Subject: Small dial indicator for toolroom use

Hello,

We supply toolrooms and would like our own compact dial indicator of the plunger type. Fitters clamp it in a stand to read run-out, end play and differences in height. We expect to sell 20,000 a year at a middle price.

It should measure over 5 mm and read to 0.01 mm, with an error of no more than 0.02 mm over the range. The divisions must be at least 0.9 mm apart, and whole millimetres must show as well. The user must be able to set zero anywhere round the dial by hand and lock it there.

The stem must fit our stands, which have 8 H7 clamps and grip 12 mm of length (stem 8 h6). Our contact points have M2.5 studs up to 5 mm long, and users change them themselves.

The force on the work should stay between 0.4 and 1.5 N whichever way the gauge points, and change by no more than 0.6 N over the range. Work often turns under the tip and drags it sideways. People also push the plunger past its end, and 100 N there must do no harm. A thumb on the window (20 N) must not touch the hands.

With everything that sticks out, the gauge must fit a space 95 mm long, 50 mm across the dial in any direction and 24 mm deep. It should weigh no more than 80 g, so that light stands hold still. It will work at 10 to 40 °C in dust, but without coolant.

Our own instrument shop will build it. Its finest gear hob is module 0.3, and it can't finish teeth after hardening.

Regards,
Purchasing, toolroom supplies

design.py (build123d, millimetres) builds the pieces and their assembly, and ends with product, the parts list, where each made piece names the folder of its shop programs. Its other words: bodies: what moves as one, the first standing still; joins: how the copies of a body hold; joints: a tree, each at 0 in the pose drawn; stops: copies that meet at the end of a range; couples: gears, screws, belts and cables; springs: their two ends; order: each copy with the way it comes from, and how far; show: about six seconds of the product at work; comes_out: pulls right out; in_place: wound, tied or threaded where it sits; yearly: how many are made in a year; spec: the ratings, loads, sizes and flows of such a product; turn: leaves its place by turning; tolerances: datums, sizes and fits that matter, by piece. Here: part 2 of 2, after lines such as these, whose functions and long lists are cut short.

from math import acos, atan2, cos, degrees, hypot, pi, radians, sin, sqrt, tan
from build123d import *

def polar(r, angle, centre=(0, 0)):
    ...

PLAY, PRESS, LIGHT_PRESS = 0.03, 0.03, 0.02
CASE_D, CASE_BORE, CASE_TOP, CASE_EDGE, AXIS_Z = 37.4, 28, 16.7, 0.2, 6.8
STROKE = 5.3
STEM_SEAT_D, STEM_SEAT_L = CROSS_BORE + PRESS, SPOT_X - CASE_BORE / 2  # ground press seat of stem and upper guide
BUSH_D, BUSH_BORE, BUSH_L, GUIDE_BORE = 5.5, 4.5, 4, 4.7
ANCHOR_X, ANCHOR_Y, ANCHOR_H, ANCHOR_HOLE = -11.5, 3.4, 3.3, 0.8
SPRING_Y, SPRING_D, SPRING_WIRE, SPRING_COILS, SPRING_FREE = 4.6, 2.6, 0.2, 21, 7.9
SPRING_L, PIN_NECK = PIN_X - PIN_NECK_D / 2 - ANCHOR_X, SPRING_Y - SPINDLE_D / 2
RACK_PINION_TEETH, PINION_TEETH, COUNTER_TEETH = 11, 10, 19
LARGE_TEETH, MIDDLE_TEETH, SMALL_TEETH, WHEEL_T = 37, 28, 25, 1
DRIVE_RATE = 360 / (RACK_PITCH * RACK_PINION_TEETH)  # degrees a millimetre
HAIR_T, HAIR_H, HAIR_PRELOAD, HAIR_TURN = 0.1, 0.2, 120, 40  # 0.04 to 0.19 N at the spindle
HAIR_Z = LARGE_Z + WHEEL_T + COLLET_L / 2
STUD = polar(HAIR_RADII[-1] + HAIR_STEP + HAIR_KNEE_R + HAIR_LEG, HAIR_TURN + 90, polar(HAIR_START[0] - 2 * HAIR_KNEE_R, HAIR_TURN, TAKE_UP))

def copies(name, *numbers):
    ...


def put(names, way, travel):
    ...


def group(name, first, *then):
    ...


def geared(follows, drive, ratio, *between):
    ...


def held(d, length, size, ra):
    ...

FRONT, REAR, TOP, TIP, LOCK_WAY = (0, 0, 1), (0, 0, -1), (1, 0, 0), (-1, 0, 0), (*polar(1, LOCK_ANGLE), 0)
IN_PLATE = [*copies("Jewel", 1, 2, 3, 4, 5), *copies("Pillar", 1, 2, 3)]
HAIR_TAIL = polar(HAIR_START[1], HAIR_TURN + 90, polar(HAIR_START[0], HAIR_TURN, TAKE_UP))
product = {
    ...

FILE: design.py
    "stops": [{"joint": "spindle", "at": 0, "between": ["Stop screw-1", "Upper guide-1"]},
              {"joint": "spindle", "at": STROKE, "between": ["Stop screw-1", "Cap-1"]}],

    "couples": [
        geared("drive", "spindle", -DRIVE_RATE, "Rack pinion-1", "Spindle-1"),
        geared("middle", "drive", -LARGE_TEETH / PINION_TEETH, "Middle pinion-1", "Large wheel-1"),
        geared("long hand", "middle", -MIDDLE_TEETH / PINION_TEETH, "Centre pinion-1", "Middle wheel-1"),
        geared("take-up", "long hand", -PINION_TEETH / LARGE_TEETH, "Large wheel-2", "Centre pinion-1"),
        geared("short hand", "drive", -SMALL_TEETH / COUNTER_TEETH, "Counter pinion-1", "Small wheel-1"),
    ],
    "springs": [
        {"copy": "Return spring-1", "from": ["frame", [ANCHOR_X, SPRING_Y, AXIS_Z]], "to": ["spindle", [ANCHOR_X + SPRING_L, SPRING_Y, AXIS_Z]]},
        {"copy": "Hairspring-1", "from": ["frame", [*STUD, HAIR_Z]], "to": ["take-up", [*HAIR_TAIL, HAIR_Z]]},
    ],

    "order": [
        group("stem", "Stem-1", put("Bush-1", TIP, 6)),
        group("upper guide", "Upper guide-1", put("Bush-2", TIP, 6)),
        group("contact", "Contact point-1", put("Ball-1", TIP, 4)),
        group("drive", "Rack pinion-1", put("Small wheel-1", FRONT, 6), put("Large wheel-1", FRONT, 6)),
        group("middle", "Middle pinion-1", put("Middle wheel-1", FRONT, 6)),
        group("take-up", "Take-up arbor-1", put("Large wheel-2", FRONT, 6), put("Collet-1", FRONT, 6),
              {"put": ["Hairspring-1"], "path": [[*polar(0.45, HAIR_TURN + 90), 0], [0, 0, 6]]}, put("Stud-1", (*polar(1, HAIR_TURN + 90), 0), 3)),
        group("train bridge", "Train bridge-1", put(copies("Jewel", 6, 7, 8, 9), FRONT, 3), put(copies("Long pillar", 1, 2), REAR, 4)),
        group("pinion bridge", "Pinion bridge-1", put("Jewel-10", FRONT, 3)),
        group("movement", "Main plate-1", put(IN_PLATE, REAR, 4), put("Centre pinion-1", REAR, 12), put("@middle", REAR, 12),
              put("@take-up", REAR, 12), put("@drive", REAR, 12), put("Counter pinion-1", REAR, 16), put("@train bridge", REAR, 12),
              put("@pinion bridge", REAR, 5), put(copies("Screw", 1, 4, 5), REAR, 12)),
        group("long hand", "Long hand-1", put("Long hub-1", FRONT, 2.5)),
        group("short hand", "Short hand-1", put("Short hub-1", FRONT, 1.5)),
        group("bezel", "Bezel-1", put("Crystal-1", REAR, 8), put("Spacer ring-1", REAR, 6)),
        {"put": ["Case-1"]}, put("@stem", TIP, 8), put("@upper guide", TOP, 8),  # one reamer is then run through both bushes
        put("Spindle-1", TIP, 60), put("Stop screw-1", TOP, 6), put("@contact", TIP, 6), {"put": ["Guide pin-1"], "path": [[0, 3.5, 0], [0, 0, -10]]},
        # The hairspring is wound up before the movement swings into mesh; the mesh is set last, with the spindle guided
        {**put("@movement", FRONT, 18), "turn": {"at": [0, 0, 0], "axis": FRONT, "angle": 12}},
        {"put": ["Slotted guide-1"], "path": [[0, 0.7, 0], [0, 0, -12]]}, put(copies("Screw", 2, 3), REAR, 12), put("Return spring-1", REAR, 10),
        put(copies("Screw", 6, 7), REAR, 16),
        put("Inner dial-1", FRONT, 5), put("Wave washer-1", FRONT, 5), put("Scale ring-1", FRONT, 5),
        put("@short hand", FRONT, 5), put("@long hand", FRONT, 5), {"put": ["Bezel clip-1"], "in_place": "opened"}, put("@bezel", FRONT, 8),
        put("Clamp shoe-1", LOCK_WAY, 5), put("Lock screw-1", LOCK_WAY, 8), put("Cap-1", TOP, 8),
        put("Back-1", REAR, 4), put(copies("Back screw", 1, 2, 3), REAR, 7),
    ],
    "show": [{"move": {"spindle": 5}, "seconds": 2.5}, {"move": {"spindle": 0.3}, "seconds": 1.5}, {"move": {"lock": 360}, "seconds": 0.5},
             {"move": {"bezel": -108}, "seconds": 1}, {"move": {"lock": 0}, "seconds": 0.5}, {"move": {"spindle": 0.8}, "seconds": 1}],

    "tolerances": {  # the press fits of the spindle line
        "Stem": {"features": [held(STEM_SEAT_D, STEM_SEAT_L, "js6", 0.4)]},
        "Upper guide": {"features": [held(STEM_SEAT_D, STEM_SEAT_L, "js6", 0.4), held(BUSH_D, BUSH_L, "H6", 0.8)]},
        "Bush": {"features": [held(BUSH_D + LIGHT_PRESS, BUSH_L, "js6", 0.8)]},
    },
    "spec": {"size": [85, None, 21], "grams": 65, "mates": [["Spindle-1", "M2.5"]],
             "work": [{"drive": "spindle", "by": "finger", "out": "long hand", "travel": 360 * STROKE}]},
}
